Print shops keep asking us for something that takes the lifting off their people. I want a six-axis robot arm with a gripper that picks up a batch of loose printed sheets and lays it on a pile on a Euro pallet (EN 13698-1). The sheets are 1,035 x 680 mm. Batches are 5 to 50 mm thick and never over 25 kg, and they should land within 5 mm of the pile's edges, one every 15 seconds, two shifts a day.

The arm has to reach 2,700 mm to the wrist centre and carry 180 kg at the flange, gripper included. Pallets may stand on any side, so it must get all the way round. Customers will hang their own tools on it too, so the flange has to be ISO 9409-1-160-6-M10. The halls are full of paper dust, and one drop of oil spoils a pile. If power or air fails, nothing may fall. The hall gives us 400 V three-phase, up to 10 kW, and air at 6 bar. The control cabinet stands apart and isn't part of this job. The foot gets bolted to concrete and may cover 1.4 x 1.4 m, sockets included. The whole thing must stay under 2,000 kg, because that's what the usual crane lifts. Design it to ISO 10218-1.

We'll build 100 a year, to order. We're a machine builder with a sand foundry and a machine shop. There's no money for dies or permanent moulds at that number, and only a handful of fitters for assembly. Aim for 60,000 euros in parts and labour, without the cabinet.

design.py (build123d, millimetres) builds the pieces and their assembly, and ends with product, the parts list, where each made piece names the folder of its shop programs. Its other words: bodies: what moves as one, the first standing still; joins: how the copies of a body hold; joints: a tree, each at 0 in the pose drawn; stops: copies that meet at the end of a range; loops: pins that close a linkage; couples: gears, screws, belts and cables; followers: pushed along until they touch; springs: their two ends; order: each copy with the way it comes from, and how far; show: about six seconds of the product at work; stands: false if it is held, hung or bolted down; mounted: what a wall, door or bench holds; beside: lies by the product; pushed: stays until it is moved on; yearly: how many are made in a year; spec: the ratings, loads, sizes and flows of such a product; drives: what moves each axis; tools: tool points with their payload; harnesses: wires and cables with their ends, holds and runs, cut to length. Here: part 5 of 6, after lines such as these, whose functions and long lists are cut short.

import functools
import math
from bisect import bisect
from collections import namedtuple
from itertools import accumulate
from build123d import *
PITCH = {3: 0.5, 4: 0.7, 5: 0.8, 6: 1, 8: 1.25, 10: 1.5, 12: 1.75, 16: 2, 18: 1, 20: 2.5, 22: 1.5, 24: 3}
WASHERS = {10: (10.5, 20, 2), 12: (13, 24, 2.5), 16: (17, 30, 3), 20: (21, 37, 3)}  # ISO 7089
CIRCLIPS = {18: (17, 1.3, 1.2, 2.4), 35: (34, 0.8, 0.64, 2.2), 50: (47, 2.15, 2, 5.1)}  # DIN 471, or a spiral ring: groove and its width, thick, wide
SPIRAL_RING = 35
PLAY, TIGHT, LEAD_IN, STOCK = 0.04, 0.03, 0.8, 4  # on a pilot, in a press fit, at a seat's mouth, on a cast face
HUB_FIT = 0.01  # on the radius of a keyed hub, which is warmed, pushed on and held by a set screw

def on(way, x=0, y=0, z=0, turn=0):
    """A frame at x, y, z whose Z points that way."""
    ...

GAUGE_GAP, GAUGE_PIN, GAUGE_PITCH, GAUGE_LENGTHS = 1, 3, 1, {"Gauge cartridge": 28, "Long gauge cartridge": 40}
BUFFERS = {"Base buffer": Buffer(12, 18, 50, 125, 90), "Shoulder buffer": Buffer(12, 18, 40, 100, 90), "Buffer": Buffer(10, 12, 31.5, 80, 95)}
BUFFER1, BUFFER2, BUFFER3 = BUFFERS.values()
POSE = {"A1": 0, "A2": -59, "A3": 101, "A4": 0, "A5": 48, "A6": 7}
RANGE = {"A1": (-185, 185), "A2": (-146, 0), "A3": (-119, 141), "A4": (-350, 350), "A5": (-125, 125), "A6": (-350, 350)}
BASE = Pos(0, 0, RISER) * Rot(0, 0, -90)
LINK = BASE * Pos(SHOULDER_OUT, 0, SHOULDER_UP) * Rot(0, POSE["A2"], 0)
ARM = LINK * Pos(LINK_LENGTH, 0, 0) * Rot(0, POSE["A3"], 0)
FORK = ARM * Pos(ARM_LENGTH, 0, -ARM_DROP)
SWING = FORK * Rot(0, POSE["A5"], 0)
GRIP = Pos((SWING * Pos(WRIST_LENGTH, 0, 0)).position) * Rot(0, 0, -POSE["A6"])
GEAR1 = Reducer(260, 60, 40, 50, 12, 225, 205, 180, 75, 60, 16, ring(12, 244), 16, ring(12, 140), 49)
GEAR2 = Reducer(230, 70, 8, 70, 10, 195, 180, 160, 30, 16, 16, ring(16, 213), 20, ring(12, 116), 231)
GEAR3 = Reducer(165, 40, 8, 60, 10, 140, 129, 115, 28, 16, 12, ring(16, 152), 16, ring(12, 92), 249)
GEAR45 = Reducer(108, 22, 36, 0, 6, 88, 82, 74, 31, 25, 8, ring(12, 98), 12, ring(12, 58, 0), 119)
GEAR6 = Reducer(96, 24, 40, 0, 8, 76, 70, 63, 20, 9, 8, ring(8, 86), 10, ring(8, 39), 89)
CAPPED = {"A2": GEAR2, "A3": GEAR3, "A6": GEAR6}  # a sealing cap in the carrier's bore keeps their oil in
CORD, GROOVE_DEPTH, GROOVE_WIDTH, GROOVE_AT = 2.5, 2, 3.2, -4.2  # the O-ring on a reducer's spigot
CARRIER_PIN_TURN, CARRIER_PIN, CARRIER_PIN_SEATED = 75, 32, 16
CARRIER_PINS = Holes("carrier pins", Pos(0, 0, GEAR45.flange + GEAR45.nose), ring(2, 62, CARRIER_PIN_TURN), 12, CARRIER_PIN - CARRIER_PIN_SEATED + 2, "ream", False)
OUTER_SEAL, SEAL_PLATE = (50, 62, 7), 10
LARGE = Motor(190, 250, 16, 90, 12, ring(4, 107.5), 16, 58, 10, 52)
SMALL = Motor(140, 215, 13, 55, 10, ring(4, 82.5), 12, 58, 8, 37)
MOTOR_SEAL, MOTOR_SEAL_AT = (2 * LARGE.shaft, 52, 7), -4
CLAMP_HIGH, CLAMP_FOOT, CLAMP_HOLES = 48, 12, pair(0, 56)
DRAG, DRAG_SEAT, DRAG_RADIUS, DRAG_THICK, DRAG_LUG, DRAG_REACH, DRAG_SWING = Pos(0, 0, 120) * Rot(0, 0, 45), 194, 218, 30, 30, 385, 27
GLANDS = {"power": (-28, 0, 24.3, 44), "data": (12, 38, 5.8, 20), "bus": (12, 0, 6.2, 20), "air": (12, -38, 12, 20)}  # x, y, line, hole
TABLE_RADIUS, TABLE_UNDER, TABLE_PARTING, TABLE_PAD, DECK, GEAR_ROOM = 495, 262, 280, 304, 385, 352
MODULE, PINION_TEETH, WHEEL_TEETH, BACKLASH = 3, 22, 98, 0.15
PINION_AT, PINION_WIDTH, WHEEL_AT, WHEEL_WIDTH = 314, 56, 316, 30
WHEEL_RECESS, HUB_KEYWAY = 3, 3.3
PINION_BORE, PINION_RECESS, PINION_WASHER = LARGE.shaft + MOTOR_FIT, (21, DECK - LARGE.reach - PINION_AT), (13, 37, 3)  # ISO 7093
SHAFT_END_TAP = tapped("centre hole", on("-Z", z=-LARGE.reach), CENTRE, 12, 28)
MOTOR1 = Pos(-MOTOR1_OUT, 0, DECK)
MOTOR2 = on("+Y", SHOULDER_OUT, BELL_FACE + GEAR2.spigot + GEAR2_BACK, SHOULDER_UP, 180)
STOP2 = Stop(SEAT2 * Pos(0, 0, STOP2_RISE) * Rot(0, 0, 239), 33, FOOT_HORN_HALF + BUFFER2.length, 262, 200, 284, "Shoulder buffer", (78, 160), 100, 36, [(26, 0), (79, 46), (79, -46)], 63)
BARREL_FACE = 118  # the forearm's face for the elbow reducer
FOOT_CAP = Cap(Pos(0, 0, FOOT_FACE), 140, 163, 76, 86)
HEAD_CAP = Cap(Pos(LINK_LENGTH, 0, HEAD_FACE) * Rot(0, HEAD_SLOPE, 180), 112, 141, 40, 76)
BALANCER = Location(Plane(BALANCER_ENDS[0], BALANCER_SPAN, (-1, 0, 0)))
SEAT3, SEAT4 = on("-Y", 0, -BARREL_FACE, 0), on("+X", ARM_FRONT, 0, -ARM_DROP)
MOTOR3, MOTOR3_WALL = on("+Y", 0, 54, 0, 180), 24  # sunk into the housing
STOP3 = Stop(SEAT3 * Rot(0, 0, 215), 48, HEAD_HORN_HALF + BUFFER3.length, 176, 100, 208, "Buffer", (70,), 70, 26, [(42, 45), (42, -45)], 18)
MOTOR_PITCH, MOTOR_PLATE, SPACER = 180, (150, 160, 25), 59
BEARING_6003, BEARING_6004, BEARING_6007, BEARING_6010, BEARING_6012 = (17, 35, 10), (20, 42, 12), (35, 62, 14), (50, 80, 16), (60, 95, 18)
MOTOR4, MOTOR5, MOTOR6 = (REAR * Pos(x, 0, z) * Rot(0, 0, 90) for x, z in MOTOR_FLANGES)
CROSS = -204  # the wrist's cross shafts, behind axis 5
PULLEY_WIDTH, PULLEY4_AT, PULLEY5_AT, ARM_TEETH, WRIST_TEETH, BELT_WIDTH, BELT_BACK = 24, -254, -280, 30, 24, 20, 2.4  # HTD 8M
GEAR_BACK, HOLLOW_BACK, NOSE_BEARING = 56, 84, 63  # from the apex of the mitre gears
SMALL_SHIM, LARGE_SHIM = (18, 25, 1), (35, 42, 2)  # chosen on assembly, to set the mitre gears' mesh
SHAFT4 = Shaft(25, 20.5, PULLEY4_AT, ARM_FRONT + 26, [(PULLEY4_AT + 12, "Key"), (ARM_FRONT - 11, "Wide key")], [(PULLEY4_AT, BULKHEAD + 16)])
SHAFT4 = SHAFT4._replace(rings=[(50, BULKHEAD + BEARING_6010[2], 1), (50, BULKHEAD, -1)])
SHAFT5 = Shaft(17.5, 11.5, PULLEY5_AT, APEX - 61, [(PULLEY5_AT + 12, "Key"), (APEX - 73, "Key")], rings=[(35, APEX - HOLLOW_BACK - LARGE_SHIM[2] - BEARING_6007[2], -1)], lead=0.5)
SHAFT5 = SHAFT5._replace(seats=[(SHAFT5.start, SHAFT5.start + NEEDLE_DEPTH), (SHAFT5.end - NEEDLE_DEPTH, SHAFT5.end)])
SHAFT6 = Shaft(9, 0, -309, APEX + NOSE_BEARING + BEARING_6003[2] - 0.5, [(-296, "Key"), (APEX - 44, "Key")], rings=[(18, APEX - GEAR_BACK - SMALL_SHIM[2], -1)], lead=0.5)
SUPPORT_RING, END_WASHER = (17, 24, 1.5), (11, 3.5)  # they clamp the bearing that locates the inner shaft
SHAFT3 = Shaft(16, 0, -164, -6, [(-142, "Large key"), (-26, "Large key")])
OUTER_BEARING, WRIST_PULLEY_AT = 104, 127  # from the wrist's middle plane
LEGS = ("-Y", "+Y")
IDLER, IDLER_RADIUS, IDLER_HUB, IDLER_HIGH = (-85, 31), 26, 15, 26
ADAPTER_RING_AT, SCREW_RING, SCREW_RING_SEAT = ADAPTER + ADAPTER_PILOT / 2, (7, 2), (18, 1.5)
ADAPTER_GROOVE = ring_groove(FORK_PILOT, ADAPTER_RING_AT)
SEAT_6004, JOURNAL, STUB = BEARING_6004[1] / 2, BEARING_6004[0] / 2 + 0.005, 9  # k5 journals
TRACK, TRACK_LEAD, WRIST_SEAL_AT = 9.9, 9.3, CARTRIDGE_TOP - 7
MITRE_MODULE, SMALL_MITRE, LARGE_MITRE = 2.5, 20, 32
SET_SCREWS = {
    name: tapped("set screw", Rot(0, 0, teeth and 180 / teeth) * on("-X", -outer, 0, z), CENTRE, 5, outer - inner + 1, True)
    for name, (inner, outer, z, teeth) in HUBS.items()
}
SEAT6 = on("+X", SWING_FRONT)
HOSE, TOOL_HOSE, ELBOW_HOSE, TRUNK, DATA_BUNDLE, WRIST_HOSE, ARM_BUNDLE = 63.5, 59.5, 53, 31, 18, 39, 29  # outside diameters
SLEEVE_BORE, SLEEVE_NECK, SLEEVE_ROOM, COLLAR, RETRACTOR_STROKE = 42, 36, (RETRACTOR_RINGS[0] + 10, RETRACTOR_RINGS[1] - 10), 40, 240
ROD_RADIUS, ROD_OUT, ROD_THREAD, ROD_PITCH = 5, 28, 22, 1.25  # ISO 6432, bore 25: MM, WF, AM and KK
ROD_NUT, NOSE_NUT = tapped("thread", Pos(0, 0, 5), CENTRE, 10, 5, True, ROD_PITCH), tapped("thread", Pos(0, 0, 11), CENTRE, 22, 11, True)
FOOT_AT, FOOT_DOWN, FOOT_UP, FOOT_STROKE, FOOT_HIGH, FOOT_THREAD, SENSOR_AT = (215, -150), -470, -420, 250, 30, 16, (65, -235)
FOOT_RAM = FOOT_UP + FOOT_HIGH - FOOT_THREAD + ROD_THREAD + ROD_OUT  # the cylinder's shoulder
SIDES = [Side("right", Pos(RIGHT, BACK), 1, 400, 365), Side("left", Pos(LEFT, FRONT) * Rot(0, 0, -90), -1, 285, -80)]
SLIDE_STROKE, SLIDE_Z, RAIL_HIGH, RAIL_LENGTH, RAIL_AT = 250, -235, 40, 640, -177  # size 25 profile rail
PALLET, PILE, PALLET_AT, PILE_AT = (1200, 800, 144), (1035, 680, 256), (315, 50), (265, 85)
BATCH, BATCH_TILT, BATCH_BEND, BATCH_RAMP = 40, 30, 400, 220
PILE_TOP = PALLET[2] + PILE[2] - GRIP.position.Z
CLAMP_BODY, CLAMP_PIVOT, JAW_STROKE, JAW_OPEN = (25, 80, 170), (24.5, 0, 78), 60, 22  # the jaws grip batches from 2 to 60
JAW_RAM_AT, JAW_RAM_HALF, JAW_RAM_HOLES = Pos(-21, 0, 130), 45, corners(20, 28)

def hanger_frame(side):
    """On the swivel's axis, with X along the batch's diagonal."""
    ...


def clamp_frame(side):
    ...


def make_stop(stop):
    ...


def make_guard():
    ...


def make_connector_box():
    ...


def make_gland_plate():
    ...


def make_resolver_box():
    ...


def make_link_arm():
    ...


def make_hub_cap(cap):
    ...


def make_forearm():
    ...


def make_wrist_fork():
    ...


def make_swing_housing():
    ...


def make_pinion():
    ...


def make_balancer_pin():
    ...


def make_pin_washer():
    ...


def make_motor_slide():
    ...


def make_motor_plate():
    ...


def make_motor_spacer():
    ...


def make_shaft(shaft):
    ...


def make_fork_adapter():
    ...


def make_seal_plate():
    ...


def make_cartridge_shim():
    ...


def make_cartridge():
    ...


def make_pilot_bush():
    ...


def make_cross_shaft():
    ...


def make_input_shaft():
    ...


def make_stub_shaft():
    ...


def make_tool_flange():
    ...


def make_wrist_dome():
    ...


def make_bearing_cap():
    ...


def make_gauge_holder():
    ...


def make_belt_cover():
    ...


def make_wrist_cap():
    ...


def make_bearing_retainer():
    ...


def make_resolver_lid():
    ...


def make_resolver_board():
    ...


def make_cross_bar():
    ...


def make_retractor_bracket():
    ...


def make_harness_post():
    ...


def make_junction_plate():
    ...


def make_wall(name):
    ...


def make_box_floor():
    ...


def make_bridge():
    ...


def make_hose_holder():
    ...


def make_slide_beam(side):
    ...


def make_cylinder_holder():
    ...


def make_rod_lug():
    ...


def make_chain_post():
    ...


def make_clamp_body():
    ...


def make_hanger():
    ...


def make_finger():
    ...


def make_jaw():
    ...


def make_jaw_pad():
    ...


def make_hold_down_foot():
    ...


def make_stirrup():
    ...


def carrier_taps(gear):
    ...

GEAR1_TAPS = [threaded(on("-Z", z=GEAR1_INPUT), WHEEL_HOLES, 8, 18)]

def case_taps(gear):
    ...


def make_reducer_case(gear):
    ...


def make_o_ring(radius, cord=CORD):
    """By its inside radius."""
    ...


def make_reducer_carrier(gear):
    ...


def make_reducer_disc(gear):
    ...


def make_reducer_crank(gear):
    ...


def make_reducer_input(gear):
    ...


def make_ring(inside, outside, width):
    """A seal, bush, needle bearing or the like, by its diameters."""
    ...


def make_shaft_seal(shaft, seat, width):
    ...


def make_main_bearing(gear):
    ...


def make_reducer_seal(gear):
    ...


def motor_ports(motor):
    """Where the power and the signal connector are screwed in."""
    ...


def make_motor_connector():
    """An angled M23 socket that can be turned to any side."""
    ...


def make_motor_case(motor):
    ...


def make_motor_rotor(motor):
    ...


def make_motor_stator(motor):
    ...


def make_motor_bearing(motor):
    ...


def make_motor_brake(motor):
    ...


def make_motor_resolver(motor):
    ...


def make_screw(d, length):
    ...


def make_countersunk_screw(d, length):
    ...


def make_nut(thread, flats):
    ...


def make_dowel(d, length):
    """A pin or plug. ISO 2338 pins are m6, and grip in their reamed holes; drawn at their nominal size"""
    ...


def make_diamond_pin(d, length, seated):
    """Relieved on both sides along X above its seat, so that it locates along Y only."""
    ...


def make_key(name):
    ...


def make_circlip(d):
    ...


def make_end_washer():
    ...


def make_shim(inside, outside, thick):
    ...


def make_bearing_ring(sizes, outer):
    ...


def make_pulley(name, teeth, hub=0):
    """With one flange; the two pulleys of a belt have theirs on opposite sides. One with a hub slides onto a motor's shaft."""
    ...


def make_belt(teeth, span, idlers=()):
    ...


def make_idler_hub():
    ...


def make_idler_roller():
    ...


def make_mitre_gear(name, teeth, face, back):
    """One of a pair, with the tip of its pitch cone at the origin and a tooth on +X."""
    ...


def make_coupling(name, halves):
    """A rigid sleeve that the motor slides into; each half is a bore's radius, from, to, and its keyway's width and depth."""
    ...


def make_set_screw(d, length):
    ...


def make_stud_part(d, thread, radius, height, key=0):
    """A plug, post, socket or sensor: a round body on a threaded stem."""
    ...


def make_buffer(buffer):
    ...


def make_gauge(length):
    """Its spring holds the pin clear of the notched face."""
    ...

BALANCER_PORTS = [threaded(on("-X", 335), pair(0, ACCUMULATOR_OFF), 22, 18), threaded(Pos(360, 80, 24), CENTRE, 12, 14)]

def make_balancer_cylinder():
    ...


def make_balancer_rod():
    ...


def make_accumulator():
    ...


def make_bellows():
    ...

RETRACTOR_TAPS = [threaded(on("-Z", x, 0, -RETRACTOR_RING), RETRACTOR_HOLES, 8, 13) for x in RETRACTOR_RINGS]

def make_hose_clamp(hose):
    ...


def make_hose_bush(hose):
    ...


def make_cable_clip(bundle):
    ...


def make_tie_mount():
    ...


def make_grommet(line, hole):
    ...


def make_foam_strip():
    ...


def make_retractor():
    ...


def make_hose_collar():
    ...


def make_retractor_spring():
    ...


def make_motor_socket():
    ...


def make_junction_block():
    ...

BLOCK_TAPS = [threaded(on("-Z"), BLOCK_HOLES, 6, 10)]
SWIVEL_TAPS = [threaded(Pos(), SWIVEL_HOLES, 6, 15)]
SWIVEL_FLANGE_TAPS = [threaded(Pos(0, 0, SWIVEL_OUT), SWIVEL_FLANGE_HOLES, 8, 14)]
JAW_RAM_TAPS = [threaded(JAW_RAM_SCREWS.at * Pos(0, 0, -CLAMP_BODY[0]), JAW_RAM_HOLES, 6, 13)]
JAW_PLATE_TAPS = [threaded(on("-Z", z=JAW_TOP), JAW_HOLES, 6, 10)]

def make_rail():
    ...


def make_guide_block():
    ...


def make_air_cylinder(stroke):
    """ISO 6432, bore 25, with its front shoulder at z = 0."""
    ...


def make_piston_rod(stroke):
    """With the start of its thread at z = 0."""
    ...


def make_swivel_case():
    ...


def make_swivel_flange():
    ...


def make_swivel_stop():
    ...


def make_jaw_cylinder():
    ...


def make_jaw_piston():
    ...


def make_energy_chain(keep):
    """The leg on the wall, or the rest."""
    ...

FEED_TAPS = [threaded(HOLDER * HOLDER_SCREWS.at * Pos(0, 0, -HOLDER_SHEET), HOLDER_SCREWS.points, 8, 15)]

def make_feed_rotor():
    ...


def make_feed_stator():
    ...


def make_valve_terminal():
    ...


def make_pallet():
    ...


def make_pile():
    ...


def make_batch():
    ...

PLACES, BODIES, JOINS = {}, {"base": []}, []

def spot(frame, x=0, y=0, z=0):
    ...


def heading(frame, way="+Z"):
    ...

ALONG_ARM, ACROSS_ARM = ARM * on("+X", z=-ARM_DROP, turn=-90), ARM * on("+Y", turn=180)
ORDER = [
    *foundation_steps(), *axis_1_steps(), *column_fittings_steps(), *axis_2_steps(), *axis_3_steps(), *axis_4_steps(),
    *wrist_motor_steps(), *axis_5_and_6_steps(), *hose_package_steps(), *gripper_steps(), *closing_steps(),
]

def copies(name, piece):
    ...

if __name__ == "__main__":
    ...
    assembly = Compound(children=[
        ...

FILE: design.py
        *copies("Large motor case", make_motor_case(LARGE)),  # Large motor case
        *copies("Large motor rotor", make_motor_rotor(LARGE)),  # Large motor rotor
        *copies("Large motor stator", make_motor_stator(LARGE)),  # Large motor stator
        *copies("Large motor bearing", make_motor_bearing(LARGE)),  # Large motor bearing
        *copies("Large motor brake", make_motor_brake(LARGE)),  # Large motor brake
        *copies("Large motor resolver", make_motor_resolver(LARGE)),  # Large motor resolver
        *copies("Large motor seal", make_shaft_seal(*MOTOR_SEAL)),  # Large motor seal
        *copies("Large motor connector", make_motor_connector()),  # Large motor connector
        *copies("Pinion", make_pinion()),  # Pinion
        *copies("Pinion washer", make_shim(*PINION_WASHER)),  # Pinion washer
        *copies("Screw M12x25", make_screw(12, 25)),  # Screw M12x25
        *copies("Set screw M5x8", make_set_screw(5, 8)),  # Set screw M5x8
        *copies("Screw M12x35", make_screw(12, 35)),  # Screw M12x35
        *copies("Oil plug", make_stud_part(22, 14, 13.5, 4, 10)),  # Oil plug
        *copies("Thread plug", make_stud_part(20, 10, 13, 3, 8)),  # Thread plug
        *copies("Long gauge cartridge", make_gauge(GAUGE_LENGTHS["Long gauge cartridge"])),  # Long gauge cartridge
        *copies("Connector box", make_connector_box()),  # Connector box
        *copies("Motor socket", make_motor_socket()),  # Motor socket
        *copies("Screw M5x12", make_screw(5, 12)),  # Screw M5x12
        *copies("Data socket", make_stud_part(22, 12, 14, 26, 14)),  # Data socket
        *copies("Bus socket", make_stud_part(22, 12, 14, 26, 14)),  # Bus socket
        *copies("Air inlet", make_stud_part(22, 12, 14, 32, 10)),  # Air inlet
        *copies("Hose clamp", make_hose_clamp(HOSE)),  # Hose clamp
        *copies("Harness post", make_harness_post()),  # Harness post
        *copies("Screw M8x20", make_screw(8, 20)),  # Screw M8x20
        *copies("Resolver box", make_resolver_box()),  # Resolver box
        *copies("Box grommet", make_ring(DATA_BUNDLE, 40.4, 15)),  # Box grommet
        *copies("Resolver board", make_resolver_board()),  # Resolver board
        *copies("Screw M3x8", make_screw(3, 8)),  # Screw M3x8
        *copies("A2 reducer case", make_reducer_case(GEAR2)),  # A2 reducer case
        *copies("A2 reducer carrier", make_reducer_carrier(GEAR2)),  # A2 reducer carrier
        *copies("A2 reducer input", make_reducer_input(GEAR2)),  # A2 reducer input
        *copies("A2 main bearing", make_main_bearing(GEAR2)),  # A2 main bearing
        *copies("A2 cycloid disc", make_reducer_disc(GEAR2)),  # A2 cycloid disc
        *copies("A2 crankshaft", make_reducer_crank(GEAR2)),  # A2 crankshaft
        *copies("A2 output seal", make_reducer_seal(GEAR2)),  # A2 output seal
        *copies("A2 end cap", make_dowel(2 * GEAR2.bore + 0.3, 8)),  # A2 end cap
        *copies("A2 O-ring", make_o_ring(GEAR2.pilot - GROOVE_DEPTH)),  # A2 O-ring
        *copies("Screw M16x80", make_screw(16, 80)),  # Screw M16x80
        *copies("Shoulder stop", make_stop(STOP2)),  # Shoulder stop
        *copies("Shoulder buffer", make_buffer(BUFFER2)),  # Shoulder buffer
        *copies("Screw M20x200", make_screw(20, 200)),  # Screw M20x200
        *copies("Link arm", make_link_arm()),  # Link arm
        *copies("Washer M20", make_ring(*WASHERS[20])),  # Washer M20
        *copies("Screw M20x60", make_screw(20, 60)),  # Screw M20x60
        *copies("Balancer pin", make_balancer_pin()),  # Balancer pin
        *copies("Screw M10x35", make_screw(10, 35)),  # Screw M10x35
        *copies("Foot cap", make_hub_cap(FOOT_CAP)),  # Foot cap
        *copies("Screw M6x20", make_screw(6, 20)),  # Screw M6x20
        *copies("Hose bush", make_hose_bush(HOSE)),  # Hose bush
        *copies("Balancer cylinder", make_balancer_cylinder()),  # Balancer cylinder
        *copies("Balancer rod", make_balancer_rod()),  # Balancer rod
        *copies("Bellows", make_bellows()),  # Bellows
        *copies("Accumulator", make_accumulator()),  # Accumulator
        *copies("Pressure gauge", make_stud_part(12, 10, 31.5, 26)),  # Pressure gauge
        *copies("Pin washer", make_pin_washer()),  # Pin washer
        *copies("Screw M12x30", make_screw(12, 30)),  # Screw M12x30
        *copies("Forearm", make_forearm()),  # Forearm
        *copies("Blanking plug", make_dowel(8.2, 6)),  # Blanking plug
        *copies("Elbow shaft", make_shaft(SHAFT3)),  # Elbow shaft
        *copies("Large key", make_key("Large key")),  # Large key
        *copies("Elbow coupling", make_coupling("Elbow coupling", [(SHAFT3.radius - HUB_FIT, -46, -5, LARGE.key, HUB_KEYWAY), (LARGE.shaft + PLAY / 2, -5, 38, LARGE.key, HUB_KEYWAY)])),  # Elbow coupling
        *copies("Elbow shaft seal", make_ring(32, 52, 7)),  # Elbow shaft seal
        *copies("A3 reducer case", make_reducer_case(GEAR3)),  # A3 reducer case
        *copies("A3 reducer carrier", make_reducer_carrier(GEAR3)),  # A3 reducer carrier
        *copies("A3 reducer input", make_reducer_input(GEAR3)),  # A3 reducer input
        *copies("A3 main bearing", make_main_bearing(GEAR3)),  # A3 main bearing
        *copies("A3 cycloid disc", make_reducer_disc(GEAR3)),  # A3 cycloid disc
        *copies("A3 crankshaft", make_reducer_crank(GEAR3)),  # A3 crankshaft
        *copies("A3 output seal", make_reducer_seal(GEAR3)),  # A3 output seal
        *copies("A3 end cap", make_dowel(2 * GEAR3.bore + 0.3, 8)),  # A3 end cap
        *copies("A3 O-ring", make_o_ring(GEAR3.pilot - GROOVE_DEPTH)),  # A3 O-ring
        *copies("Screw M12x50", make_screw(12, 50)),  # Screw M12x50
        *copies("Elbow stop", make_stop(STOP3)),  # Elbow stop
        *copies("Screw M20x110", make_screw(20, 110)),  # Screw M20x110
        *copies("Washer M16", make_ring(*WASHERS[16])),  # Washer M16
        *copies("Gauge cartridge", make_gauge(GAUGE_LENGTHS["Gauge cartridge"])),  # Gauge cartridge
        *copies("Wrist reducer case", make_reducer_case(GEAR45)),  # Wrist reducer case
        *copies("Wrist reducer carrier", make_reducer_carrier(GEAR45)),  # Wrist reducer carrier
        *copies("Wrist reducer input", make_reducer_input(GEAR45)),  # Wrist reducer input
        *copies("Wrist main bearing", make_main_bearing(GEAR45)),  # Wrist main bearing
        *copies("Wrist cycloid disc", make_reducer_disc(GEAR45)),  # Wrist cycloid disc
        *copies("Wrist crankshaft", make_reducer_crank(GEAR45)),  # Wrist crankshaft
        *copies("Wrist output seal", make_reducer_seal(GEAR45)),  # Wrist output seal
        *copies("Wrist O-ring", make_o_ring(GEAR45.pilot - GROOVE_DEPTH)),  # Wrist O-ring
        *copies("Circlip 50", make_circlip(50)),  # Circlip 50
        *copies("Outer shaft", make_shaft(SHAFT4)),  # Outer shaft
        *copies("Bearing 6010 outer", make_bearing_ring(BEARING_6010, outer=True)),  # Bearing 6010 outer
        *copies("Bearing 6010 inner", make_bearing_ring(BEARING_6010, outer=False)),  # Bearing 6010 inner
        *copies("Bearing retainer", make_bearing_retainer()),  # Bearing retainer
        *copies("Key", make_key("Key")),  # Key
        *copies("Wide key", make_key("Wide key")),  # Wide key
        *copies("Outer shaft pulley", make_pulley("Outer shaft pulley", ARM_TEETH)),  # Outer shaft pulley
        *copies("Large needle bearing", make_ring(35 + PLAY, 42 + 3 * TIGHT, 16)),  # Large needle bearing
        *copies("Screw M5x14", make_screw(5, 14)),  # Screw M5x14
        *copies("Seal plate", make_seal_plate()),  # Seal plate
        *copies("Outer shaft seal", make_shaft_seal(*OUTER_SEAL)),  # Outer shaft seal
        *copies("Carrier pin", make_diamond_pin(CARRIER_PINS.d, CARRIER_PIN, CARRIER_PIN_SEATED)),  # Carrier pin
        *copies("Inner shaft", make_shaft(SHAFT6)),  # Inner shaft
        *copies("Circlip 18", make_circlip(18)),  # Circlip 18
        *copies("Small shim", make_shim(*SMALL_SHIM)),  # Small shim
        *copies("Small mitre gear", make_mitre_gear("Small mitre gear", SMALL_MITRE, 11, GEAR_BACK)),  # Small mitre gear
        *copies("Set screw M5x5", make_set_screw(5, 5)),  # Set screw M5x5
        *copies("Fork adapter", make_fork_adapter()),  # Fork adapter
        *copies("Adapter O-ring", make_o_ring(ADAPTER_GROOVE[0])),  # Adapter O-ring
        *copies("Screw O-ring", make_o_ring(*SCREW_RING)),  # Screw O-ring
        *copies("Bearing 6007 outer", make_bearing_ring(BEARING_6007, outer=True)),  # Bearing 6007 outer
        *copies("Bearing 6007 inner", make_bearing_ring(BEARING_6007, outer=False)),  # Bearing 6007 inner
        *copies("Middle shaft", make_shaft(SHAFT5)),  # Middle shaft
        *copies("Circlip 35", make_circlip(35)),  # Circlip 35
        *copies("Middle shaft seal", make_ring(35, 50, 7)),  # Middle shaft seal
        *copies("Large shim", make_shim(*LARGE_SHIM)),  # Large shim
        *copies("Hollow mitre gear", make_mitre_gear("Hollow mitre gear", LARGE_MITRE, 14, HOLLOW_BACK)),  # Hollow mitre gear
        *copies("Small needle bearing", make_ring(18 + PLAY, 24 + 3 * TIGHT, 12)),  # Small needle bearing
        *copies("Inner shaft seal", make_ring(18, 24.3, 4)),  # Inner shaft seal
        *copies("Wrist fork", make_wrist_fork()),  # Wrist fork
        *copies("Cartridge", make_cartridge()),  # Cartridge
        *copies("Bearing 6004 outer", make_bearing_ring(BEARING_6004, outer=True)),  # Bearing 6004 outer
        *copies("Bearing 6004 inner", make_bearing_ring(BEARING_6004, outer=False)),  # Bearing 6004 inner
        *copies("Cross shaft", make_cross_shaft()),  # Cross shaft
        *copies("Wrist shaft seal", make_shaft_seal(2 * TRACK, 2 * SEAT_6004, 7)),  # Wrist shaft seal
        *copies("Wrist pulley", make_pulley("Wrist pulley", WRIST_TEETH)),  # Wrist pulley
        *copies("Cartridge shim", make_cartridge_shim()),  # Cartridge shim
        *copies("Screw M6x12", make_screw(6, 12)),  # Screw M6x12
        *copies("Large mitre gear", make_mitre_gear("Large mitre gear", LARGE_MITRE, 14, GEAR_BACK)),  # Large mitre gear
        *copies("Support ring", make_shim(*SUPPORT_RING)),  # Support ring
        *copies("Bearing 6003 outer", make_bearing_ring(BEARING_6003, outer=True)),  # Bearing 6003 outer
        *copies("Bearing 6003 inner", make_bearing_ring(BEARING_6003, outer=False)),  # Bearing 6003 inner
        *copies("End washer", make_end_washer()),  # End washer
        *copies("Countersunk screw M5x16", make_countersunk_screw(5, 16)),  # Countersunk screw M5x16
        *copies("Bearing cap", make_bearing_cap()),  # Bearing cap
        *copies("Screw M12x45", make_screw(12, 45)),  # Screw M12x45
        *copies("Hole plug", make_dowel(22.5, 10)),  # Hole plug
        *copies("Arm belt", make_belt(ARM_TEETH, MOTOR_PITCH)),  # Arm belt
        *copies("Middle shaft pulley", make_pulley("Middle shaft pulley", ARM_TEETH)),  # Middle shaft pulley
        *copies("Wrist coupling", make_coupling("Wrist coupling", [(SMALL.shaft + PLAY / 2, -346, -310, SMALL.key, HUB_KEYWAY), (SHAFT6.radius - HUB_FIT, -310, -284)])),  # Wrist coupling
        *copies("Plate pin", make_dowel(8, 30)),  # Plate pin
        *copies("Plate diamond pin", make_diamond_pin(8, 30, 14)),  # Plate diamond pin
        *copies("Small motor case", make_motor_case(SMALL)),  # Small motor case
        *copies("Small motor rotor", make_motor_rotor(SMALL)),  # Small motor rotor
        *copies("Small motor stator", make_motor_stator(SMALL)),  # Small motor stator
        *copies("Small motor bearing", make_motor_bearing(SMALL)),  # Small motor bearing
        *copies("Small motor brake", make_motor_brake(SMALL)),  # Small motor brake
        *copies("Small motor resolver", make_motor_resolver(SMALL)),  # Small motor resolver
        *copies("Small motor connector", make_motor_connector()),  # Small motor connector
        *copies("Motor pulley", make_pulley("Motor pulley", ARM_TEETH, 20)),  # Motor pulley
        *copies("Motor slide", make_motor_slide()),  # Motor slide
        *copies("Screw M10x30", make_screw(10, 30)),  # Screw M10x30
        *copies("Washer M10", make_ring(*WASHERS[10])),  # Washer M10
        *copies("Screw M10x40", make_screw(10, 40)),  # Screw M10x40
        *copies("Motor plate", make_motor_plate()),  # Motor plate
        *copies("Foam strip", make_foam_strip()),  # Foam strip

        *copies("Motor spacer", make_motor_spacer()),  # Motor spacer
        *copies("Screw M10x90", make_screw(10, 90)),  # Screw M10x90
        *copies("Swing housing", make_swing_housing()),  # Swing housing
        *copies("Input shaft", make_input_shaft()),  # Input shaft
        *copies("Long key", make_key("Long key")),  # Long key
        *copies("A6 reducer case", make_reducer_case(GEAR6)),  # A6 reducer case
        *copies("A6 reducer carrier", make_reducer_carrier(GEAR6)),  # A6 reducer carrier
        *copies("A6 reducer input", make_reducer_input(GEAR6)),  # A6 reducer input
        *copies("A6 main bearing", make_main_bearing(GEAR6)),  # A6 main bearing
        *copies("A6 cycloid disc", make_reducer_disc(GEAR6)),  # A6 cycloid disc
        *copies("A6 crankshaft", make_reducer_crank(GEAR6)),  # A6 crankshaft
        *copies("A6 output seal", make_reducer_seal(GEAR6)),  # A6 output seal
        *copies("A6 end cap", make_dowel(2 * GEAR6.bore + 0.3, 8)),  # A6 end cap
        *copies("A6 O-ring", make_o_ring(GEAR6.pilot - GROOVE_DEPTH)),  # A6 O-ring
        *copies("Tool flange", make_tool_flange()),  # Tool flange
        *copies("Wrist buffer", make_stud_part(8, 10, 16, 20)),  # Wrist buffer
        *copies("Swing seal", make_ring(59.6, 75, 8)),  # Swing seal
        *copies("Bearing 6012 outer", make_bearing_ring(BEARING_6012, outer=True)),  # Bearing 6012 outer
        *copies("Bearing 6012 inner", make_bearing_ring(BEARING_6012, outer=False)),  # Bearing 6012 inner
        *copies("Pilot bush", make_pilot_bush()),  # Pilot bush
        *copies("Stub shaft", make_stub_shaft()),  # Stub shaft
        *copies("Washer M12", make_ring(*WASHERS[12])),  # Washer M12
        *copies("Wrist belt", make_belt(WRIST_TEETH, -CROSS, [(IDLER[0] - CROSS, IDLER[1])])),  # Wrist belt
        *copies("Idler hub", make_idler_hub()),  # Idler hub
        *copies("Idler roller", make_idler_roller()),  # Idler roller
        *copies("Belt cover", make_belt_cover()),  # Belt cover
        *copies("Wrist dome", make_wrist_dome()),  # Wrist dome
        *copies("Wrist cap", make_wrist_cap()),  # Wrist cap
        *copies("Gauge holder", make_gauge_holder()),  # Gauge holder
        *copies("Screw M5x25", make_screw(5, 25)),  # Screw M5x25
        *copies("Head cap", make_hub_cap(HEAD_CAP)),  # Head cap
        *copies("Elbow bush", make_hose_bush(ELBOW_HOSE)),  # Elbow bush
        *copies("Retractor bracket", make_retractor_bracket()),  # Retractor bracket
        *copies("Hose sleeve", make_retractor()),  # Hose sleeve
        *copies("Hose collar", make_hose_collar()),  # Hose collar
        *copies("Retractor spring", make_retractor_spring()),  # Retractor spring
        *copies("Screw M8x16", make_screw(8, 16)),  # Screw M8x16
        *copies("Cable clip", make_cable_clip(ARM_BUNDLE)),  # Cable clip
        *copies("Screw M6x8", make_screw(6, 8)),  # Screw M6x8
        *copies("Hose clip", make_cable_clip(WRIST_HOSE)),  # Hose clip
        *copies("Junction plate", make_junction_plate()),  # Junction plate
        *copies("Junction block", make_junction_block()),  # Junction block
        *copies("Cross bar", make_cross_bar()),  # Cross bar
        *copies("Elbow clamp", make_hose_clamp(ELBOW_HOSE)),  # Elbow clamp
        *copies("Tool hose clamp", make_hose_clamp(TOOL_HOSE)),  # Tool hose clamp
        *copies("Bridge", make_bridge()),  # Bridge
        *copies("Right wall", make_wall("right")),  # Right wall
        *copies("Countersunk screw M8x30", make_countersunk_screw(8, 30)),  # Countersunk screw M8x30
        *copies("Tool pin", make_dowel(10, 24)),  # Tool pin
        *copies("Left wall", make_wall("left")),  # Left wall
        *copies("Front wall", make_wall("front")),  # Front wall
        *copies("Back wall", make_wall("back")),  # Back wall
        *copies("Countersunk screw M5x25", make_countersunk_screw(5, 25)),  # Countersunk screw M5x25
        *copies("Box floor", make_box_floor()),  # Box floor
        *copies("Valve terminal", make_valve_terminal()),  # Valve terminal
        *copies("Screw M6x16", make_screw(6, 16)),  # Screw M6x16
        *copies("Tie mount", make_tie_mount()),  # Tie mount
        *copies("Pile sensor", make_stud_part(18, 70, 12, 20)),  # Pile sensor
        *copies("Stirrup", make_stirrup()),  # Stirrup
        *copies("Hold-down cylinder", make_air_cylinder(FOOT_STROKE)),  # Hold-down cylinder
        *copies("Hold-down rod", make_piston_rod(FOOT_STROKE)),  # Hold-down rod
        *copies("Nose nut", make_nut(NOSE_NUT, 32)),  # Nose nut
        *copies("Rod nut", make_nut(ROD_NUT, 17)),  # Rod nut
        *copies("Hold-down foot", make_hold_down_foot()),  # Hold-down foot
        *copies("Right beam", make_slide_beam(SIDES[0])),  # Right beam
        *copies("Rail", make_rail()),  # Rail
        *copies("Guide block", make_guide_block()),  # Guide block
        *copies("Screw M6x25", make_screw(6, 25)),  # Screw M6x25
        *copies("Hanger", make_hanger()),  # Hanger
        *copies("Swivel actuator", make_swivel_case()),  # Swivel actuator
        *copies("Swivel flange", make_swivel_flange()),  # Swivel flange
        *copies("Swivel stop", make_swivel_stop()),  # Swivel stop
        *copies("Jaw cylinder", make_jaw_cylinder()),  # Jaw cylinder
        *copies("Jaw piston", make_jaw_piston()),  # Jaw piston
        *copies("Jaw", make_jaw()),  # Jaw
        *copies("Countersunk screw M6x16", make_countersunk_screw(6, 16)),  # Countersunk screw M6x16
        *copies("Jaw pad", make_jaw_pad()),  # Jaw pad
        *copies("Clamp body", make_clamp_body()),  # Clamp body
        *copies("Finger", make_finger()),  # Finger
        *copies("Countersunk screw M6x20", make_countersunk_screw(6, 20)),  # Countersunk screw M6x20
        *copies("Screw M8x90", make_screw(8, 90)),  # Screw M8x90
        *copies("Screw M8x60", make_screw(8, 60)),  # Screw M8x60
        *copies("Cylinder holder", make_cylinder_holder()),  # Cylinder holder
        *copies("Slide cylinder", make_air_cylinder(SLIDE_STROKE)),  # Slide cylinder
        *copies("Slide rod", make_piston_rod(SLIDE_STROKE)),  # Slide rod
        *copies("Rod lug", make_rod_lug()),  # Rod lug
        *copies("Screw M6x50", make_screw(6, 50)),  # Screw M6x50
        *copies("Chain post", make_chain_post()),  # Chain post
        *copies("Energy chain", make_energy_chain(Mode.INTERSECT)),  # Energy chain
        *copies("Chain loop", make_energy_chain(Mode.SUBTRACT)),  # Chain loop
        *copies("Left beam", make_slide_beam(SIDES[1])),  # Left beam
        *copies("Screw M10x12", make_screw(10, 12)),  # Screw M10x12
        *copies("Feed-through rotor", make_feed_rotor()),  # Feed-through rotor
        *copies("Feed-through stator", make_feed_stator()),  # Feed-through stator
        *copies("Hose holder", make_hose_holder()),  # Hose holder
        *copies("Gland plate", make_gland_plate()),  # Gland plate
        *copies("Power grommet", make_grommet(*GLANDS["power"][2:])),  # Power grommet
        *copies("Data grommet", make_grommet(*GLANDS["data"][2:])),  # Data grommet
        *copies("Bus grommet", make_grommet(*GLANDS["bus"][2:])),  # Bus grommet
        *copies("Air grommet", make_grommet(*GLANDS["air"][2:])),  # Air grommet
        *copies("Guard", make_guard()),  # Guard
        *copies("Resolver lid", make_resolver_lid()),  # Resolver lid
        *copies("Paper batch", make_batch()),  # Paper batch
        *copies("Pallet", make_pallet()),  # Pallet
        *copies("Paper pile", make_pile()),  # Paper pile
    ])

# ------------------------------------------------------------------ what each piece is

WHITE, BLACK, BROWN = "#e9eae4 paint", "#17191a paint", "#5a3a2c paint"
IRON, CAST_ALLOY, ALLOY, STEEL, C45, TOUGH = "ductile iron", "aluminium A356", "aluminium 6061-T6", "mild steel S235", "steel C45", "alloy steel 42CrMo4"


def threads(cuts):
    return [
        {"male": False, "d": cut.d, "pitch": cut.pitch, "from": spot(cut.at, x, y), "to": spot(cut.at, x, y, -cut.depth)}
        for cut in cuts
        for x, y in cut.points
    ]


def stem(d, start, end, pitch=None):
    return [{"male": True, "d": d, "pitch": pitch or PITCH[d], "from": [0, 0, start], "to": [0, 0, end]}]


def bought(what, finish, grams, material="steel", **more):
    return {"bought": what, "finish": finish, "material": material, "grams": round(grams), **more}


def reducer_pieces(name, gear, what, kg, finish):
    what = f"cycloidal reducer {2 * gear.rim} mm, {gear.ratio}:1, {what}, with two angular-contact main bearings"
    return {
        f"{name} reducer case": bought(what, finish, 345 * kg, threads=threads(case_taps(gear))),
        f"{name} reducer carrier": bought(what, "steel", 390 * kg, threads=threads(carrier_taps(gear))),
        f"{name} reducer input": bought(what, "steel", 30 * kg, threads=threads(GEAR1_TAPS if gear is GEAR1 else [])),
        f"{name} main bearing": bought(what, "steel", 25 * kg),
        f"{name} cycloid disc": bought(what, "steel", 75 * kg),
        f"{name} crankshaft": bought(what, "steel", 9 * kg),
        f"{name} output seal": bought(what, "black rubber", 2 * kg, "rubber FKM"),
        f"{name} O-ring": {"bought": f"ORING {2 * (gear.pilot - GROOVE_DEPTH)}x{CORD}"},
    }


def motor_pieces(size, kind, what, kg, finish):
    shares = {"rotor": ("steel", 250), "stator": ("copper", 390), "bearing": ("steel", 10), "brake": ("blackened steel", 100), "resolver": ("copper", 10)}
    case = {f"{size} motor case": bought(what, finish, 230 * kg, "aluminium", threads=threads(motor_ports(kind)))}
    case[f"{size} motor connector"] = bought(what, "zinc steel", 80, threads=stem(22, 0, -6))
    return case | {f"{size} motor {part}": bought(what, look, share * kg) for part, (look, share) in shares.items()}


MADE = {
    "Floor beam": (STEEL, BROWN), "Foundation ring": (IRON, WHITE), "Base": (IRON, WHITE), "Guard": ("steel DC01", BLACK),
    "Connector box": (CAST_ALLOY, BLACK), "Column": (IRON, WHITE), "Centre gear": (TOUGH, "steel"), "Pinion": (TOUGH, "steel"),
    "Cable tube": (C45, "steel"), "Resolver box": (CAST_ALLOY, "#b4bfb8 paint"), "Resolver lid": (ALLOY, "#b4bfb8 paint"),
    "Resolver board": ("FR4", "green plastic"), "Link arm": (CAST_ALLOY, WHITE), "Foot cap": (CAST_ALLOY, BLACK), "Head cap": (CAST_ALLOY, BLACK),
    "Balancer pin": (TOUGH, "blackened steel"), "Pin washer": (STEEL, "zinc steel"), "Forearm": (CAST_ALLOY, WHITE),
    "Motor plate": (ALLOY, WHITE), "Motor spacer": (ALLOY, WHITE),
    **{f"{name} shaft": ("hardened shaft steel", "steel") for name in ("Elbow", "Outer", "Middle", "Inner")},
    "Fork adapter": (C45, WHITE), "Wrist fork": (CAST_ALLOY, WHITE), "Swing housing": (CAST_ALLOY, WHITE), "Cartridge": (C45, "steel"),
    "Pilot bush": (C45, "steel"), "Cross shaft": (C45, "steel"), "Stub shaft": (C45, "steel"), "Belt cover": (ALLOY, WHITE),
    "Wrist cap": (ALLOY, "#30342e paint"), "Wrist dome": (ALLOY, WHITE), "Tool flange": (TOUGH, "blackened steel"),
    "Harness post": (STEEL, BLACK), "Retractor bracket": (STEEL, BLACK), "Junction plate": (STEEL, "#aab2a6 paint"), "Cross bar": (STEEL, BLACK),
    "Stop dog": (C45, "blackened steel"), "Hose holder": (STEEL, BLACK), "Bridge": (ALLOY, BLACK), "Box floor": (ALLOY, BLACK),
    **{f"{name} wall": (ALLOY, BLACK) for name in ("Left", "Right", "Front", "Back")},
    **{name: (ALLOY, "aluminium") for name in ("Left beam", "Right beam", "Cylinder holder", "Rod lug", "Chain post", "Clamp body", "Jaw")},
    "Hanger": (ALLOY, BLACK), "Finger": ("stainless steel 304", "stainless steel"), "Jaw pad": ("rubber NBR", "grey rubber"), "Hold-down foot": (ALLOY, BLACK),
    "Stirrup": (STEEL, BLACK), "Shoulder stop": (C45, "blackened steel"), "Elbow stop": (C45, "blackened steel"), "Drag ring": ("structural steel S355", "blackened steel"),
    "Zero post": (C45, "blackened steel"), "Gauge holder": (ALLOY, "aluminium"), "Gland plate": (ALLOY, "aluminium"),
    "Bearing retainer": (STEEL, "zinc steel"), "Bearing cap": (ALLOY, "aluminium"), "Motor slide": (ALLOY, WHITE),
    "Seal plate": (ALLOY, "aluminium"), "Input shaft": (C45, "steel"), "Cartridge shim": ("stainless steel 304", "stainless steel"),
    "Drag lug": ("structural steel S355", "blackened steel"), **{name: (STEEL, BROWN) for name in ("Foot plate", "End plate", "Ring pad")},
}
MOTOR_UNIT = "AC servomotor 190 mm, 400 V 6.6 kW, 26 N m, peak 70 N m, 4000 rpm, with 24 V brake 53 N m, resolver and oil-tight shaft end"
BALANCER_UNIT = "hydropneumatic counterbalance cylinder 50/25 x 240, 160 bar with the link arm upright, with bellows and a plain bearing in each eye"
RETRACTOR_UNIT, GUIDE_UNIT, CHAIN_UNIT = "hose retractor for corrugated hose 45, with compression spring, wire 4, 13 coils, free length 500", f"profile rail guide size 25, {RAIL_LENGTH} long, two blocks", "energy chain 88 x 22, radius 70"
SLIDE_UNIT, FOOT_UNIT = (f"air cylinder ISO 6432, bore 25, stroke {stroke}, 6 bar, with adjustable air cushions at both ends and analogue position transmitter" for stroke in (SLIDE_STROKE, FOOT_STROKE))
SWIVEL_UNIT, JAW_UNIT = "pneumatic rotary actuator with two vanes, 20 N m at 6 bar, with end stops and position sensor", f"guided air cylinder, bore 50, stroke {JAW_STROKE}, 6 bar, with position sensor"
FEED_UNIT = "rotary feed-through for flange ISO 9409-1-160, one air way 10 bar and four slip rings 24 V 2 A"
IDLER_UNIT = "eccentric belt tensioning roller 52 x 22 with sealed ball bearing, throw 4"
STANDARDS = {"Screw": "ISO4762", "Bolt": "ISO4017", "Countersunk screw": "ISO10642", "Set screw": "ISO4026"}
PIECES = {
    **{name: {"folder": name.lower().replace(" ", "_").replace("-", "_"), "material": material, "finish": finish} for name, (material, finish) in MADE.items()},
    **reducer_pieces("A1", GEAR1, "hollow, 4900 N m", 140, BLACK),
    **reducer_pieces("A2", GEAR2, "7000 N m", 115, "#262b28 paint"),
    **reducer_pieces("A3", GEAR3, "4900 N m", 50, WHITE),
    **reducer_pieces("Wrist", GEAR45, "hollow, 1100 N m", 13, "#70736c paint"),
    **reducer_pieces("A6", GEAR6, "600 N m", 10, WHITE),
    **motor_pieces("Large", LARGE, MOTOR_UNIT, 26, BLACK),
    "Large motor seal": bought(MOTOR_UNIT, "black rubber", 16, "rubber FKM"),
    **motor_pieces("Small", SMALL, "AC servomotor 140 mm, 400 V 3.3 kW, 10.5 N m, peak 30 N m, 4000 rpm, with 24 V brake 14 N m and resolver", 12, "#64666c paint"),
    **{name: {"bought": f"{STANDARDS[name.rpartition(' ')[0]]} {name.rpartition(' ')[2]}"} for name in PLACES if name.rpartition(" ")[0] in STANDARDS},
    **{f"Washer M{d}": {"bought": f"ISO7089 M{d}"} for d in WASHERS},
    **{
        f"Circlip {d}": bought(f"{'spiral retaining ring' if d == SPIRAL_RING else 'circlip DIN 471'} {d}x{thick}", "blackened steel", d * thick * wide / 45, "spring steel", flexible=True)
        for d, (_, _, thick, wide) in CIRCLIPS.items()
    },
    **{f"Bearing {size} {name}": {"bought": f"BEARING {size}"} for size in (6003, 6004) for name in ("inner", "outer")},
    **{f"Bearing {size} {name}": bought(f"ball bearing {size}-2RS", "steel", grams / 2) for size, grams in ((6007, 160), (6010, 260), (6012, 420)) for name in ("inner", "outer")},
    "Base pin": {"bought": "ISO2338 16x40"},
    "Plate pin": {"bought": "ISO2338 8x30"},
    "Base diamond pin": bought("diamond locating pin 16 x 40", "steel", 56),
    "Plate diamond pin": bought("diamond locating pin 8 x 30", "steel", 10),
    "Tool pin": {"bought": "ISO2338 10x24"},
    "Rod nut": bought("thin nut ISO 8675 M10x1.25", "zinc steel", 7, threads=threads([ROD_NUT])),
    "Nose nut": bought("cylinder nut M22x1.5", "zinc steel", 40, threads=threads([NOSE_NUT])),
    "Key": bought("parallel key DIN 6885-3 A 6x4x16", "steel", 3),
    "Large key": bought("parallel key DIN 6885 A 10x8x32", "steel", 19),
    "Wide key": bought("parallel key DIN 6885-3 A 14x6x36", "steel", 22),
    "Long key": bought("parallel key DIN 6885 A 6x6x40", "steel", 11),
    "Large needle bearing": bought("needle bearing HK3516", "steel", 36),
    "Small needle bearing": bought("needle bearing HK1812", "steel", 13),
    "Pinion washer": bought("large washer ISO 7093-1 M12, 300 HV", "blackened steel", 22),
    "Small shim": bought("shim ring DIN 988 18x25x1", "steel", 2),
    "Large shim": bought("shim ring 35x42x2", "steel", 7),
    "Support ring": bought("hardened support ring DIN 988 S 17x24", "steel", 3),
    "End washer": bought("countersunk shaft end washer 22 x 3.5 for M5", "blackened steel", 9),
    "Middle shaft seal": bought("shaft seal DIN 3760 35x50x7", "black rubber", 13, "rubber FKM"),
    "Outer shaft seal": bought("shaft seal DIN 3760 50x62x7", "black rubber", 14, "rubber FKM"),
    "Adapter O-ring": {"bought": f"ORING {2 * ADAPTER_GROOVE[0]}x{CORD}"},
    "Screw O-ring": {"bought": f"ORING {2 * SCREW_RING[0]}x{SCREW_RING[1]}"},
    "Carrier pin": bought("hardened diamond locating pin 12 x 32", "steel", 25),
    "Inner shaft seal": bought("shaft seal for needle bearings 18x24x4", "black rubber", 2, "rubber FKM"),
    "Swing seal": bought("shaft seal DIN 3760 60x75x8", "black rubber", 30, "rubber FKM"),
    "Idler hub": bought(IDLER_UNIT, "steel", 110),
    "Idler roller": bought(IDLER_UNIT, "steel", 170),
    "Wrist buffer": bought("polyurethane stop buffer 32 x 20, 90 Shore A, with M8 stud", "white rubber", 35, "TPU", threads=stem(8, 0, -10)),
    "Foam strip": bought("self-adhesive foam sealing strip 18 x 4.5", "black rubber", 2, "foam"),
    "Wrist shaft seal": bought("shaft seal DIN 3760 20x42x7", "black rubber", 12, "rubber FKM"),
    "Elbow shaft seal": bought("shaft seal DIN 3760 32x52x7", "black rubber", 16, "rubber FKM"),
    "Motor pulley": bought("toothed pulley HTD 30-8M-20, bore 24", "steel", 850),
    "Outer shaft pulley": bought("toothed pulley HTD 30-8M-20, bore 50", "steel", 420),
    "Middle shaft pulley": bought("toothed pulley HTD 30-8M-20, bore 35", "steel", 600),
    "Wrist pulley": bought("toothed pulley HTD 24-8M-20, bore 18", "steel", 420),
    **{name: bought(f"toothed belt HTD {length}-8M-20, 8 mm pitch", "black rubber", 70, "rubber CR") for name, length in (("Arm belt", 600), ("Wrist belt", 608))},
    "Small mitre gear": bought("hardened and ground Zerol mitre bevel gear, module 2.5, 20 teeth, bore 18", "steel", 170),
    "Large mitre gear": bought("hardened and ground Zerol mitre bevel gear, module 2.5, 32 teeth, bore 18", "steel", 480),
    "Hollow mitre gear": bought("hardened and ground Zerol mitre bevel gear, module 2.5, 32 teeth, bore 35", "steel", 680),
    "Elbow coupling": bought("rigid keyed sleeve coupling 32/32", "blackened steel", 700),
    "Wrist coupling": bought("rigid keyed sleeve coupling 24/18", "blackened steel", 520),
    **{
        name: bought(f"polyurethane stop buffer {2 * r:g} x {length}, {shore} Shore A, with M{d} stud", "black rubber", r * r * (length + 15) / 265, "TPU", threads=stem(d, 0, -thread))
        for name, (d, thread, r, length, shore) in BUFFERS.items()
    },
    "Stop pin": bought("hardened dowel pin ISO 8734 20x50", "steel", 122),
    "Tube seal": bought("shaft seal DIN 3760 110x150x13", "black rubber", 170, "rubber FKM"),
    "Blanking plug": bought("sealing plug 7", "white rubber", 1, "rubber NBR"),
    "Earth stud": bought("earthing post M6", "brass", 35, "brass", threads=stem(6, 0, -7)),
    "Oil plug": bought("magnetic screw plug DIN 908 M22x1.5", "zinc steel", 45, threads=stem(22, 0, -14)),
    "Thread plug": bought("steel screw plug M20 with collar and hexagon socket", "zinc steel", 34, threads=stem(20, 0, -10)),
    "Reducer plug": bought("magnetic screw plug DIN 908 M10x1", "zinc steel", 7, threads=stem(10, 0, -8, 1)),
    **{name: bought(f"zeroing gauge cartridge M10x1 x {length}", "zinc steel", length / 2, threads=stem(10, GAUGE_PIN, length, GAUGE_PITCH)) for name, length in GAUGE_LENGTHS.items()},
    **{f"{name} end cap": bought(f"sealing end cap {2 * gear.bore} x 8", "black rubber", gear.bore, "rubber NBR") for name, gear in CAPPED.items()},
    "Hole plug": bought("sealing plug 20", "white rubber", 4, "rubber NBR"),
    "Balancer cylinder": bought(BALANCER_UNIT, BLACK, 21000, threads=threads(BALANCER_PORTS)),
    "Balancer rod": bought(BALANCER_UNIT, "chrome", 3850),
    "Accumulator": bought("diaphragm accumulator 0.75 l, 330 bar", BLACK, 5500, threads=stem(22, 0, -14)),
    "Bellows": bought(BALANCER_UNIT, "black rubber", 120, "rubber NBR"),
    "Pressure gauge": bought("pressure gauge 63, 400 bar", "stainless steel", 200, threads=stem(12, 0, -10)),
    "Hose clamp": bought("clamp for corrugated hose 48", "black plastic", 220, "PA6"),
    "Elbow clamp": bought("clamp for corrugated hose 40", "black plastic", 210, "PA6"),
    "Elbow bush": bought("split flange holder for corrugated hose 40, with cable star", "black plastic", 160, "PA6"),
    "Trunk clamp": bought(f"cable clamp {TRUNK}", "black plastic", 200, "PA6"),
    "Cable clip": bought(f"cable clip {ARM_BUNDLE}", "black plastic", 14, "PA6"),
    "Hose clip": bought("clip for corrugated hose 29", "black plastic", 14, "PA6"),
    "Tie mount": bought("adhesive cable tie mount 20 x 20", "black plastic", 1, "PA6"),
    "Tool hose clamp": bought("clamp for corrugated hose 45", "black plastic", 215, "PA6"),
    "Feed-through rotor": bought(FEED_UNIT, "aluminium", 3400, "aluminium"),
    "Feed-through stator": bought(FEED_UNIT, "aluminium", 2200, "aluminium", threads=threads(FEED_TAPS)),
    "Hose bush": bought("split flange holder for corrugated hose 48, with cable star", "black plastic", 125, "PA6"),
    "Trunk grommet": bought("split cable grommet 100 x 70", "black rubber", 150, "rubber NBR"),
    "Box grommet": bought("split cable grommet 40 x 20", "black rubber", 16, "rubber NBR"),
    **{f"{name.capitalize()} grommet": bought(f"split cable grommet {hole} x {line}", "black rubber", hole / 5, "rubber NBR") for name, (*_, line, hole) in GLANDS.items()},
    "Hose sleeve": bought(RETRACTOR_UNIT, "black plastic", 1900, "PA6", threads=threads(RETRACTOR_TAPS)),
    "Hose collar": bought(RETRACTOR_UNIT, "black plastic", 140, "PA6"),
    "Retractor spring": bought(RETRACTOR_UNIT, "steel", 360, "spring steel"),
    "Motor socket": bought("heavy-duty bulkhead socket size 24B, 690 V, with an earth bar and six modules, each of three 40 A and four 10 A contacts", "grey paint", 520, "aluminium"),
    "Data socket": bought("M23 signal socket, 12 poles", "zinc steel", 70, threads=stem(22, 0, -12)),
    "Bus socket": bought("M23 fieldbus socket, 6 poles", "zinc steel", 70, threads=stem(22, 0, -12)),
    "Air inlet": bought("bulkhead air coupling for hose 12", "brass", 70, "brass", threads=stem(22, 0, -12)),
    "Junction block": bought("coupling block for one air and one fieldbus line", "#8a4a1c plastic", 380, "PA6"),
    "Rail": bought(GUIDE_UNIT, "steel", 2050),
    "Guide block": bought(GUIDE_UNIT, "steel", 510, threads=threads(BLOCK_TAPS)),
    "Slide cylinder": bought(SLIDE_UNIT, "stainless steel", 380, threads=stem(22, 0, 20)),
    "Slide rod": bought(SLIDE_UNIT, "chrome", 225, threads=stem(10, 0, ROD_THREAD, ROD_PITCH)),
    "Hold-down cylinder": bought(FOOT_UNIT, "stainless steel", 380, threads=stem(22, 0, 20)),
    "Hold-down rod": bought(FOOT_UNIT, "chrome", 225, threads=stem(10, 0, ROD_THREAD, ROD_PITCH)),
    "Swivel actuator": bought(SWIVEL_UNIT, "aluminium", 1200, "aluminium", threads=threads(SWIVEL_TAPS)),
    "Swivel flange": bought(SWIVEL_UNIT, "steel", 700, threads=threads(SWIVEL_FLANGE_TAPS)),
    "Swivel stop": bought(SWIVEL_UNIT, "steel", 6),
    "Jaw cylinder": bought(JAW_UNIT, "aluminium", 700, "aluminium", threads=threads(JAW_RAM_TAPS)),
    "Jaw piston": bought(JAW_UNIT, "steel", 380, threads=threads(JAW_PLATE_TAPS)),
    "Energy chain": bought(CHAIN_UNIT, "black plastic", 220, "PA6"),
    "Chain loop": bought(CHAIN_UNIT, "black plastic", 315, "PA6"),
    "Valve terminal": bought("fieldbus valve terminal 24 V, seven 5/3 valves with exhaust throttles, check valves and pressure switch", "grey plastic", 1900, "aluminium"),
    "Pile sensor": bought("ultrasonic distance sensor M18, 24 V", "blackened steel", 90, threads=stem(18, 0, -70)),
    "Pallet": bought("Euro pallet EN 13698-1", "pine", 24000, "pine", prop=True),
    "Paper pile": bought("pile of printed sheets", "#eeeefa paint", 160000, "paper", prop=True),
    "Paper batch": bought("batch of printed sheets", "#f6f6fc paint", 25000, "paper", prop=True),
}
for hub_name in SET_SCREWS.keys() - MADE.keys():
    PIECES[hub_name]["threads"] = threads([SET_SCREWS[hub_name]])
PIECES["Large motor rotor"]["threads"] = threads([SHAFT_END_TAP])

# ------------------------------------------------------------------ how it moves


def joint(name, parent, body, frame, way="+Z", kind="hinge", span=None):
    span = [limit - POSE[name] for limit in RANGE[name]] if name in RANGE else span
    return {"name": name, "type": kind, "on": parent, "moves": body, "at": spot(frame), "axis": heading(frame, way), **({"range": span} if span else {})}


def spindle(body, parent, frame, way="+Z"):
    return joint(body, parent, body, frame, way)


def drive(name, fixed, moving, rated, peak, speed, **more):
    return {"joint": name, "by": [fixed, moving], "rated": rated, "peak": peak, "speed": speed, **more}


JOINTS = [
    joint("A1", "base", "column", BASE * Pos(0, 0, TABLE_UNDER)),
    joint("A2", "column", "link arm", LINK, "+Y"),
    joint("A3", "link arm", "forearm", ARM * Pos(0, -BARREL_FACE), "+Y"),
    joint("A4", "forearm", "fork", ARM * SEAT4) | {"after": {"retractor": RETRACTOR_STROKE}},  # the hose that it winds up draws the collar forward
    joint("A5", "fork", "swing", FORK, "+Y"),
    joint("A6", "swing", "tool", SWING * SEAT6),
    joint("drag ring", "base", "drag ring", BASE * DRAG * Pos(0, 0, DRAG_THICK / 2), span=[-DRAG_SWING, DRAG_SWING]),
    spindle("centre gear", "column", BASE * Pos(0, 0, WHEEL_AT)),
    spindle("rotor 1", "column", BASE * MOTOR1),
    spindle("rotor 2", "column", BASE * MOTOR2),
    spindle("rotor 3", "forearm", ARM * MOTOR3),
    spindle("shaft 4", "forearm", ALONG_ARM),
    spindle("rotor 4", "forearm", ARM * MOTOR4, "-Z"),
    spindle("rotor 5", "forearm", ARM * MOTOR5, "-Z"),
    spindle("shaft 5", "fork", FORK * on("+X", CROSS)),
    spindle("shaft 6", "fork", FORK * on("+X", CROSS)),
    spindle("cross shaft 5", "fork", FORK * on("+Y", CROSS)),
    spindle("cross shaft 6", "fork", FORK * on("+Y", CROSS)),
    spindle("input 5", "fork", FORK, "+Y"),
    *[spindle(f"idler {axis}", "fork", FORK * on(way) * Pos(*IDLER, WRIST_PULLEY_AT + 12), sense) for axis, way, sense in zip((5, 6), LEGS, ("-Z", "+Z"))],
    spindle("axle 6", "swing", FORK, "+Y"),
    spindle("input 6", "swing", SWING, "+X"),
    spindle("balancer", "column", BALANCER),
    joint("balancer rod", "balancer", "balancer rod", BALANCER, "+X", "slide", [-40, 195]),
    joint("retractor", "forearm", "collar", PLACES["Hose collar"][0], "+Z", "slide", [0, RETRACTOR_STROKE]),
    joint("hold-down", "tool", "foot", GRIP * Pos(*FOOT_AT, FOOT_RAM), "-Z", "slide", [FOOT_DOWN - FOOT_UP, FOOT_DOWN - FOOT_UP + FOOT_STROKE]),
    joint("batch", "tool", "batch", GRIP * Pos(*PILE_AT, PILE_TOP) * Rot(0, 0, -45), "+X", "slide", [0, 4000]) | {"loose": True},  # far enough aside to clear pile and pallet when the wrist turns
]
DRIVES = [
    drive("A1", "Large motor stator-1", "Large motor rotor-1", 4800, 12000, 95, brake=True),
    # The counterbalance takes 6600 of the 11000 N m on A2 at full reach; without it the brake still holds, with 12200.
    drive("A2", "Large motor stator-2", "Large motor rotor-2", 5100, 13700, 95, brake=True),
    drive("A3", "Large motor stator-3", "Large motor rotor-3", 4400, 11000, 90, brake=True),
    drive("A4", "Small motor stator-1", "Small motor rotor-1", 1000, 2400, 160, brake=True),
    drive("A5", "Small motor stator-2", "Small motor rotor-2", 1000, 2400, 165, brake=True) | {"with": "A4"},
    drive("A6", "Small motor stator-3", "Small motor rotor-3", 600, 1400, 230, brake=True) | {"with": "A4"},  # and with A5
    drive("hold-down", "Hold-down cylinder-1", "Hold-down rod-1", 220, 290, 300),
]
for number, side in enumerate(SIDES, 1):
    slide, swivel, jaw = (f"{side.name} {part}" for part in ("slide", "swivel", "jaw"))
    JOINTS += [
        joint(slide, "tool", slide, GRIP * side.frame * Pos(0, side.hand * RAIL_HIGH, SLIDE_Z), "+X", "slide", [0, SLIDE_STROKE]),
        joint(swivel, slide, swivel, GRIP * hanger_frame(side), "+Y", span=[0, BATCH_TILT]),
        joint(jaw, swivel, jaw, GRIP * clamp_frame(side) * JAW_RAM_AT, "+Z", "slide", [JAW_OPEN - JAW_STROKE, JAW_OPEN]),
    ]
    DRIVES += [
        drive(slide, f"Slide cylinder-{number}", f"Slide rod-{number}", 220, 290, 300),
        drive(swivel, f"Swivel actuator-{number}", f"Swivel flange-{number}", 18, 20, 90),
        drive(jaw, f"Jaw cylinder-{number}", f"Jaw piston-{number}", 1060, 1170, 100),
    ]
COUPLES = [
    {"follows": "centre gear", "drive": "A1", "ratio": -GEAR1.ratio, "between": ["A1 reducer input-1", "A1 reducer carrier-1"], "unit": True},
    {"follows": "rotor 1", "drive": "centre gear", "ratio": -WHEEL_TEETH / PINION_TEETH, "between": ["Pinion-1", "Centre gear-1"]},
    {"follows": "rotor 2", "drive": "A2", "ratio": GEAR2.ratio, "between": ["A2 reducer input-1", "A2 reducer carrier-1"], "unit": True},
    {"follows": "rotor 3", "drive": "A3", "ratio": -GEAR3.ratio, "between": ["A3 reducer input-1", "A3 reducer carrier-1"], "unit": True},
    {"follows": "shaft 4", "drive": "A4", "ratio": GEAR45.ratio, "between": ["Wrist reducer input-1", "Wrist reducer carrier-1"], "unit": True},
    {"follows": "rotor 4", "drive": "shaft 4", "between": ["Motor pulley-1", "Outer shaft pulley-1"], "belt": "Arm belt-1"},
    {"follows": "input 5", "drive": "A5", "ratio": 1 - GEAR45.ratio, "between": ["Wrist reducer input-2", "Wrist reducer case-2"], "unit": True},
    {"follows": "cross shaft 5", "drive": "input 5", "between": ["Wrist pulley-1", "Wrist pulley-3"], "belt": "Wrist belt-1"},
    {"follows": "shaft 5", "drive": "cross shaft 5", "ratio": -1, "between": ["Hollow mitre gear-1", "Large mitre gear-1"]},
    {"follows": "rotor 5", "drive": "shaft 5", "between": ["Motor pulley-2", "Middle shaft pulley-1"], "belt": "Arm belt-2"},
    {"follows": "input 6", "drive": "A6", "ratio": GEAR6.ratio, "between": ["A6 reducer input-1", "A6 reducer carrier-1"], "unit": True},
    {"follows": "axle 6", "drive": "input 6", "ratio": -1, "between": ["Small mitre gear-4", "Small mitre gear-3"]},
    {"follows": "cross shaft 6", "drive": "axle 6", "between": ["Wrist pulley-2", "Wrist pulley-4"], "belt": "Wrist belt-2"},
    {"follows": "shaft 6", "drive": "cross shaft 6", "ratio": 1, "between": ["Small mitre gear-1", "Small mitre gear-2"]},
    {"follows": "idler 5", "drive": "input 5", "between": ["Idler roller-1", "Wrist pulley-3"], "belt": "Wrist belt-1", "crossed": True},
    {"follows": "idler 6", "drive": "cross shaft 6", "between": ["Idler roller-2", "Wrist pulley-2"], "belt": "Wrist belt-2", "crossed": True},
]


# ------------------------------------------------------------------ wiring
# The controller, with its fuses and stop circuit, stands in a cabinet of its own; all lines end at the connector box.
# Motor socket: six amplifiers, 400 V, 13 A (A1 to A3) and 7 A (A4 to A6), and six brake outputs, 24 V 1 A; one cable to each motor.
# Each motor has a module of its own there, whose 40 A contacts bear its peak of 35 or 20 A; the earth cores go to the frame's bar.
# Data socket: 24 V 0.3 A and RS-485 to the resolver board, whose J1 to J6 read each motor's resolver and thermistor.
# Bus socket: 24 V 2 A and CAN to the valve terminal, which works seven valves and reads their position sensors and the pile sensor.
# Air inlet: 6 bar to the valve terminal. Air and bus pass the junction block and the rotary feed-through.
# Each motor is earthed through its cable, the base through the box's earth stud, and the link arm by a wire of its own from the base.
# The trunk twists over 700 mm of axis 1, by 265 degrees a metre at most. From the socket to the post the motor lines are therefore loose, greased
# single cores, good for 800; the bus and data cables are thin enough for 320 and more. A copper braid round the trunk carries the screens on.
SCREEN = ("SHIELD", "clear", 0)  # a cable's drain wire


def end(name, by, frame, **more):
    return {"on": name, "by": by, "at": spot(frame), "out": heading(frame), "row": heading(frame, "+X"), **more}


def placed(name):
    kind, _, number = name.rpartition("-")
    return PLACES[kind][int(number) - 1]


def clamped(name, high=CLAMP_HIGH, way="+X"):
    return {"by": name, "at": spot(placed(name), z=high), "along": heading(placed(name), way)}


def breakout(frame, at, way, **more):
    return {"at": spot(frame, *at), "along": heading(frame, way), **more}


def tied(mount, high=14):
    return breakout(placed(mount), (0, 0, high), "+X", tie=mount)


def run(start, finish, frame=None, *points, **more):
    return {"via": [start, *[spot(frame, *point) for point in points], finish], **more}


def cable(kind, d, start, finish, cores, offset=0):
    """cores: net, colour and current of each, from pin 1 on; offset: the pins at its start that other cables take."""
    return {"kind": kind, "d": d, "from": start, "to": finish, "cores": [[net, str(pin + offset), str(pin), *rest] for pin, (net, *rest) in enumerate(cores, 1)]}


def air(start, finish, d=6, colour="black"):
    return {"kind": f"{colour} PU hose {d}x{2 * d // 3}", "d": d, "from": start, "to": finish}


def fieldbus(start, finish):
    return cable("4x0.5 screened robot cable green", GLANDS["bus"][2], start, finish, [("TOOL_24V", "red", 2), ("TOOL_0V", "black", 2), ("CAN_H", "white", 0.1), ("CAN_L", "blue", 0.1)])


def sensor(start, finish):
    return cable("3x0.14 flex cable", 3, start, finish, [("TOOL_24V", "brown", 0.05), ("TOOL_0V", "blue", 0.05), ("SIGNAL", "black", 0.01)])
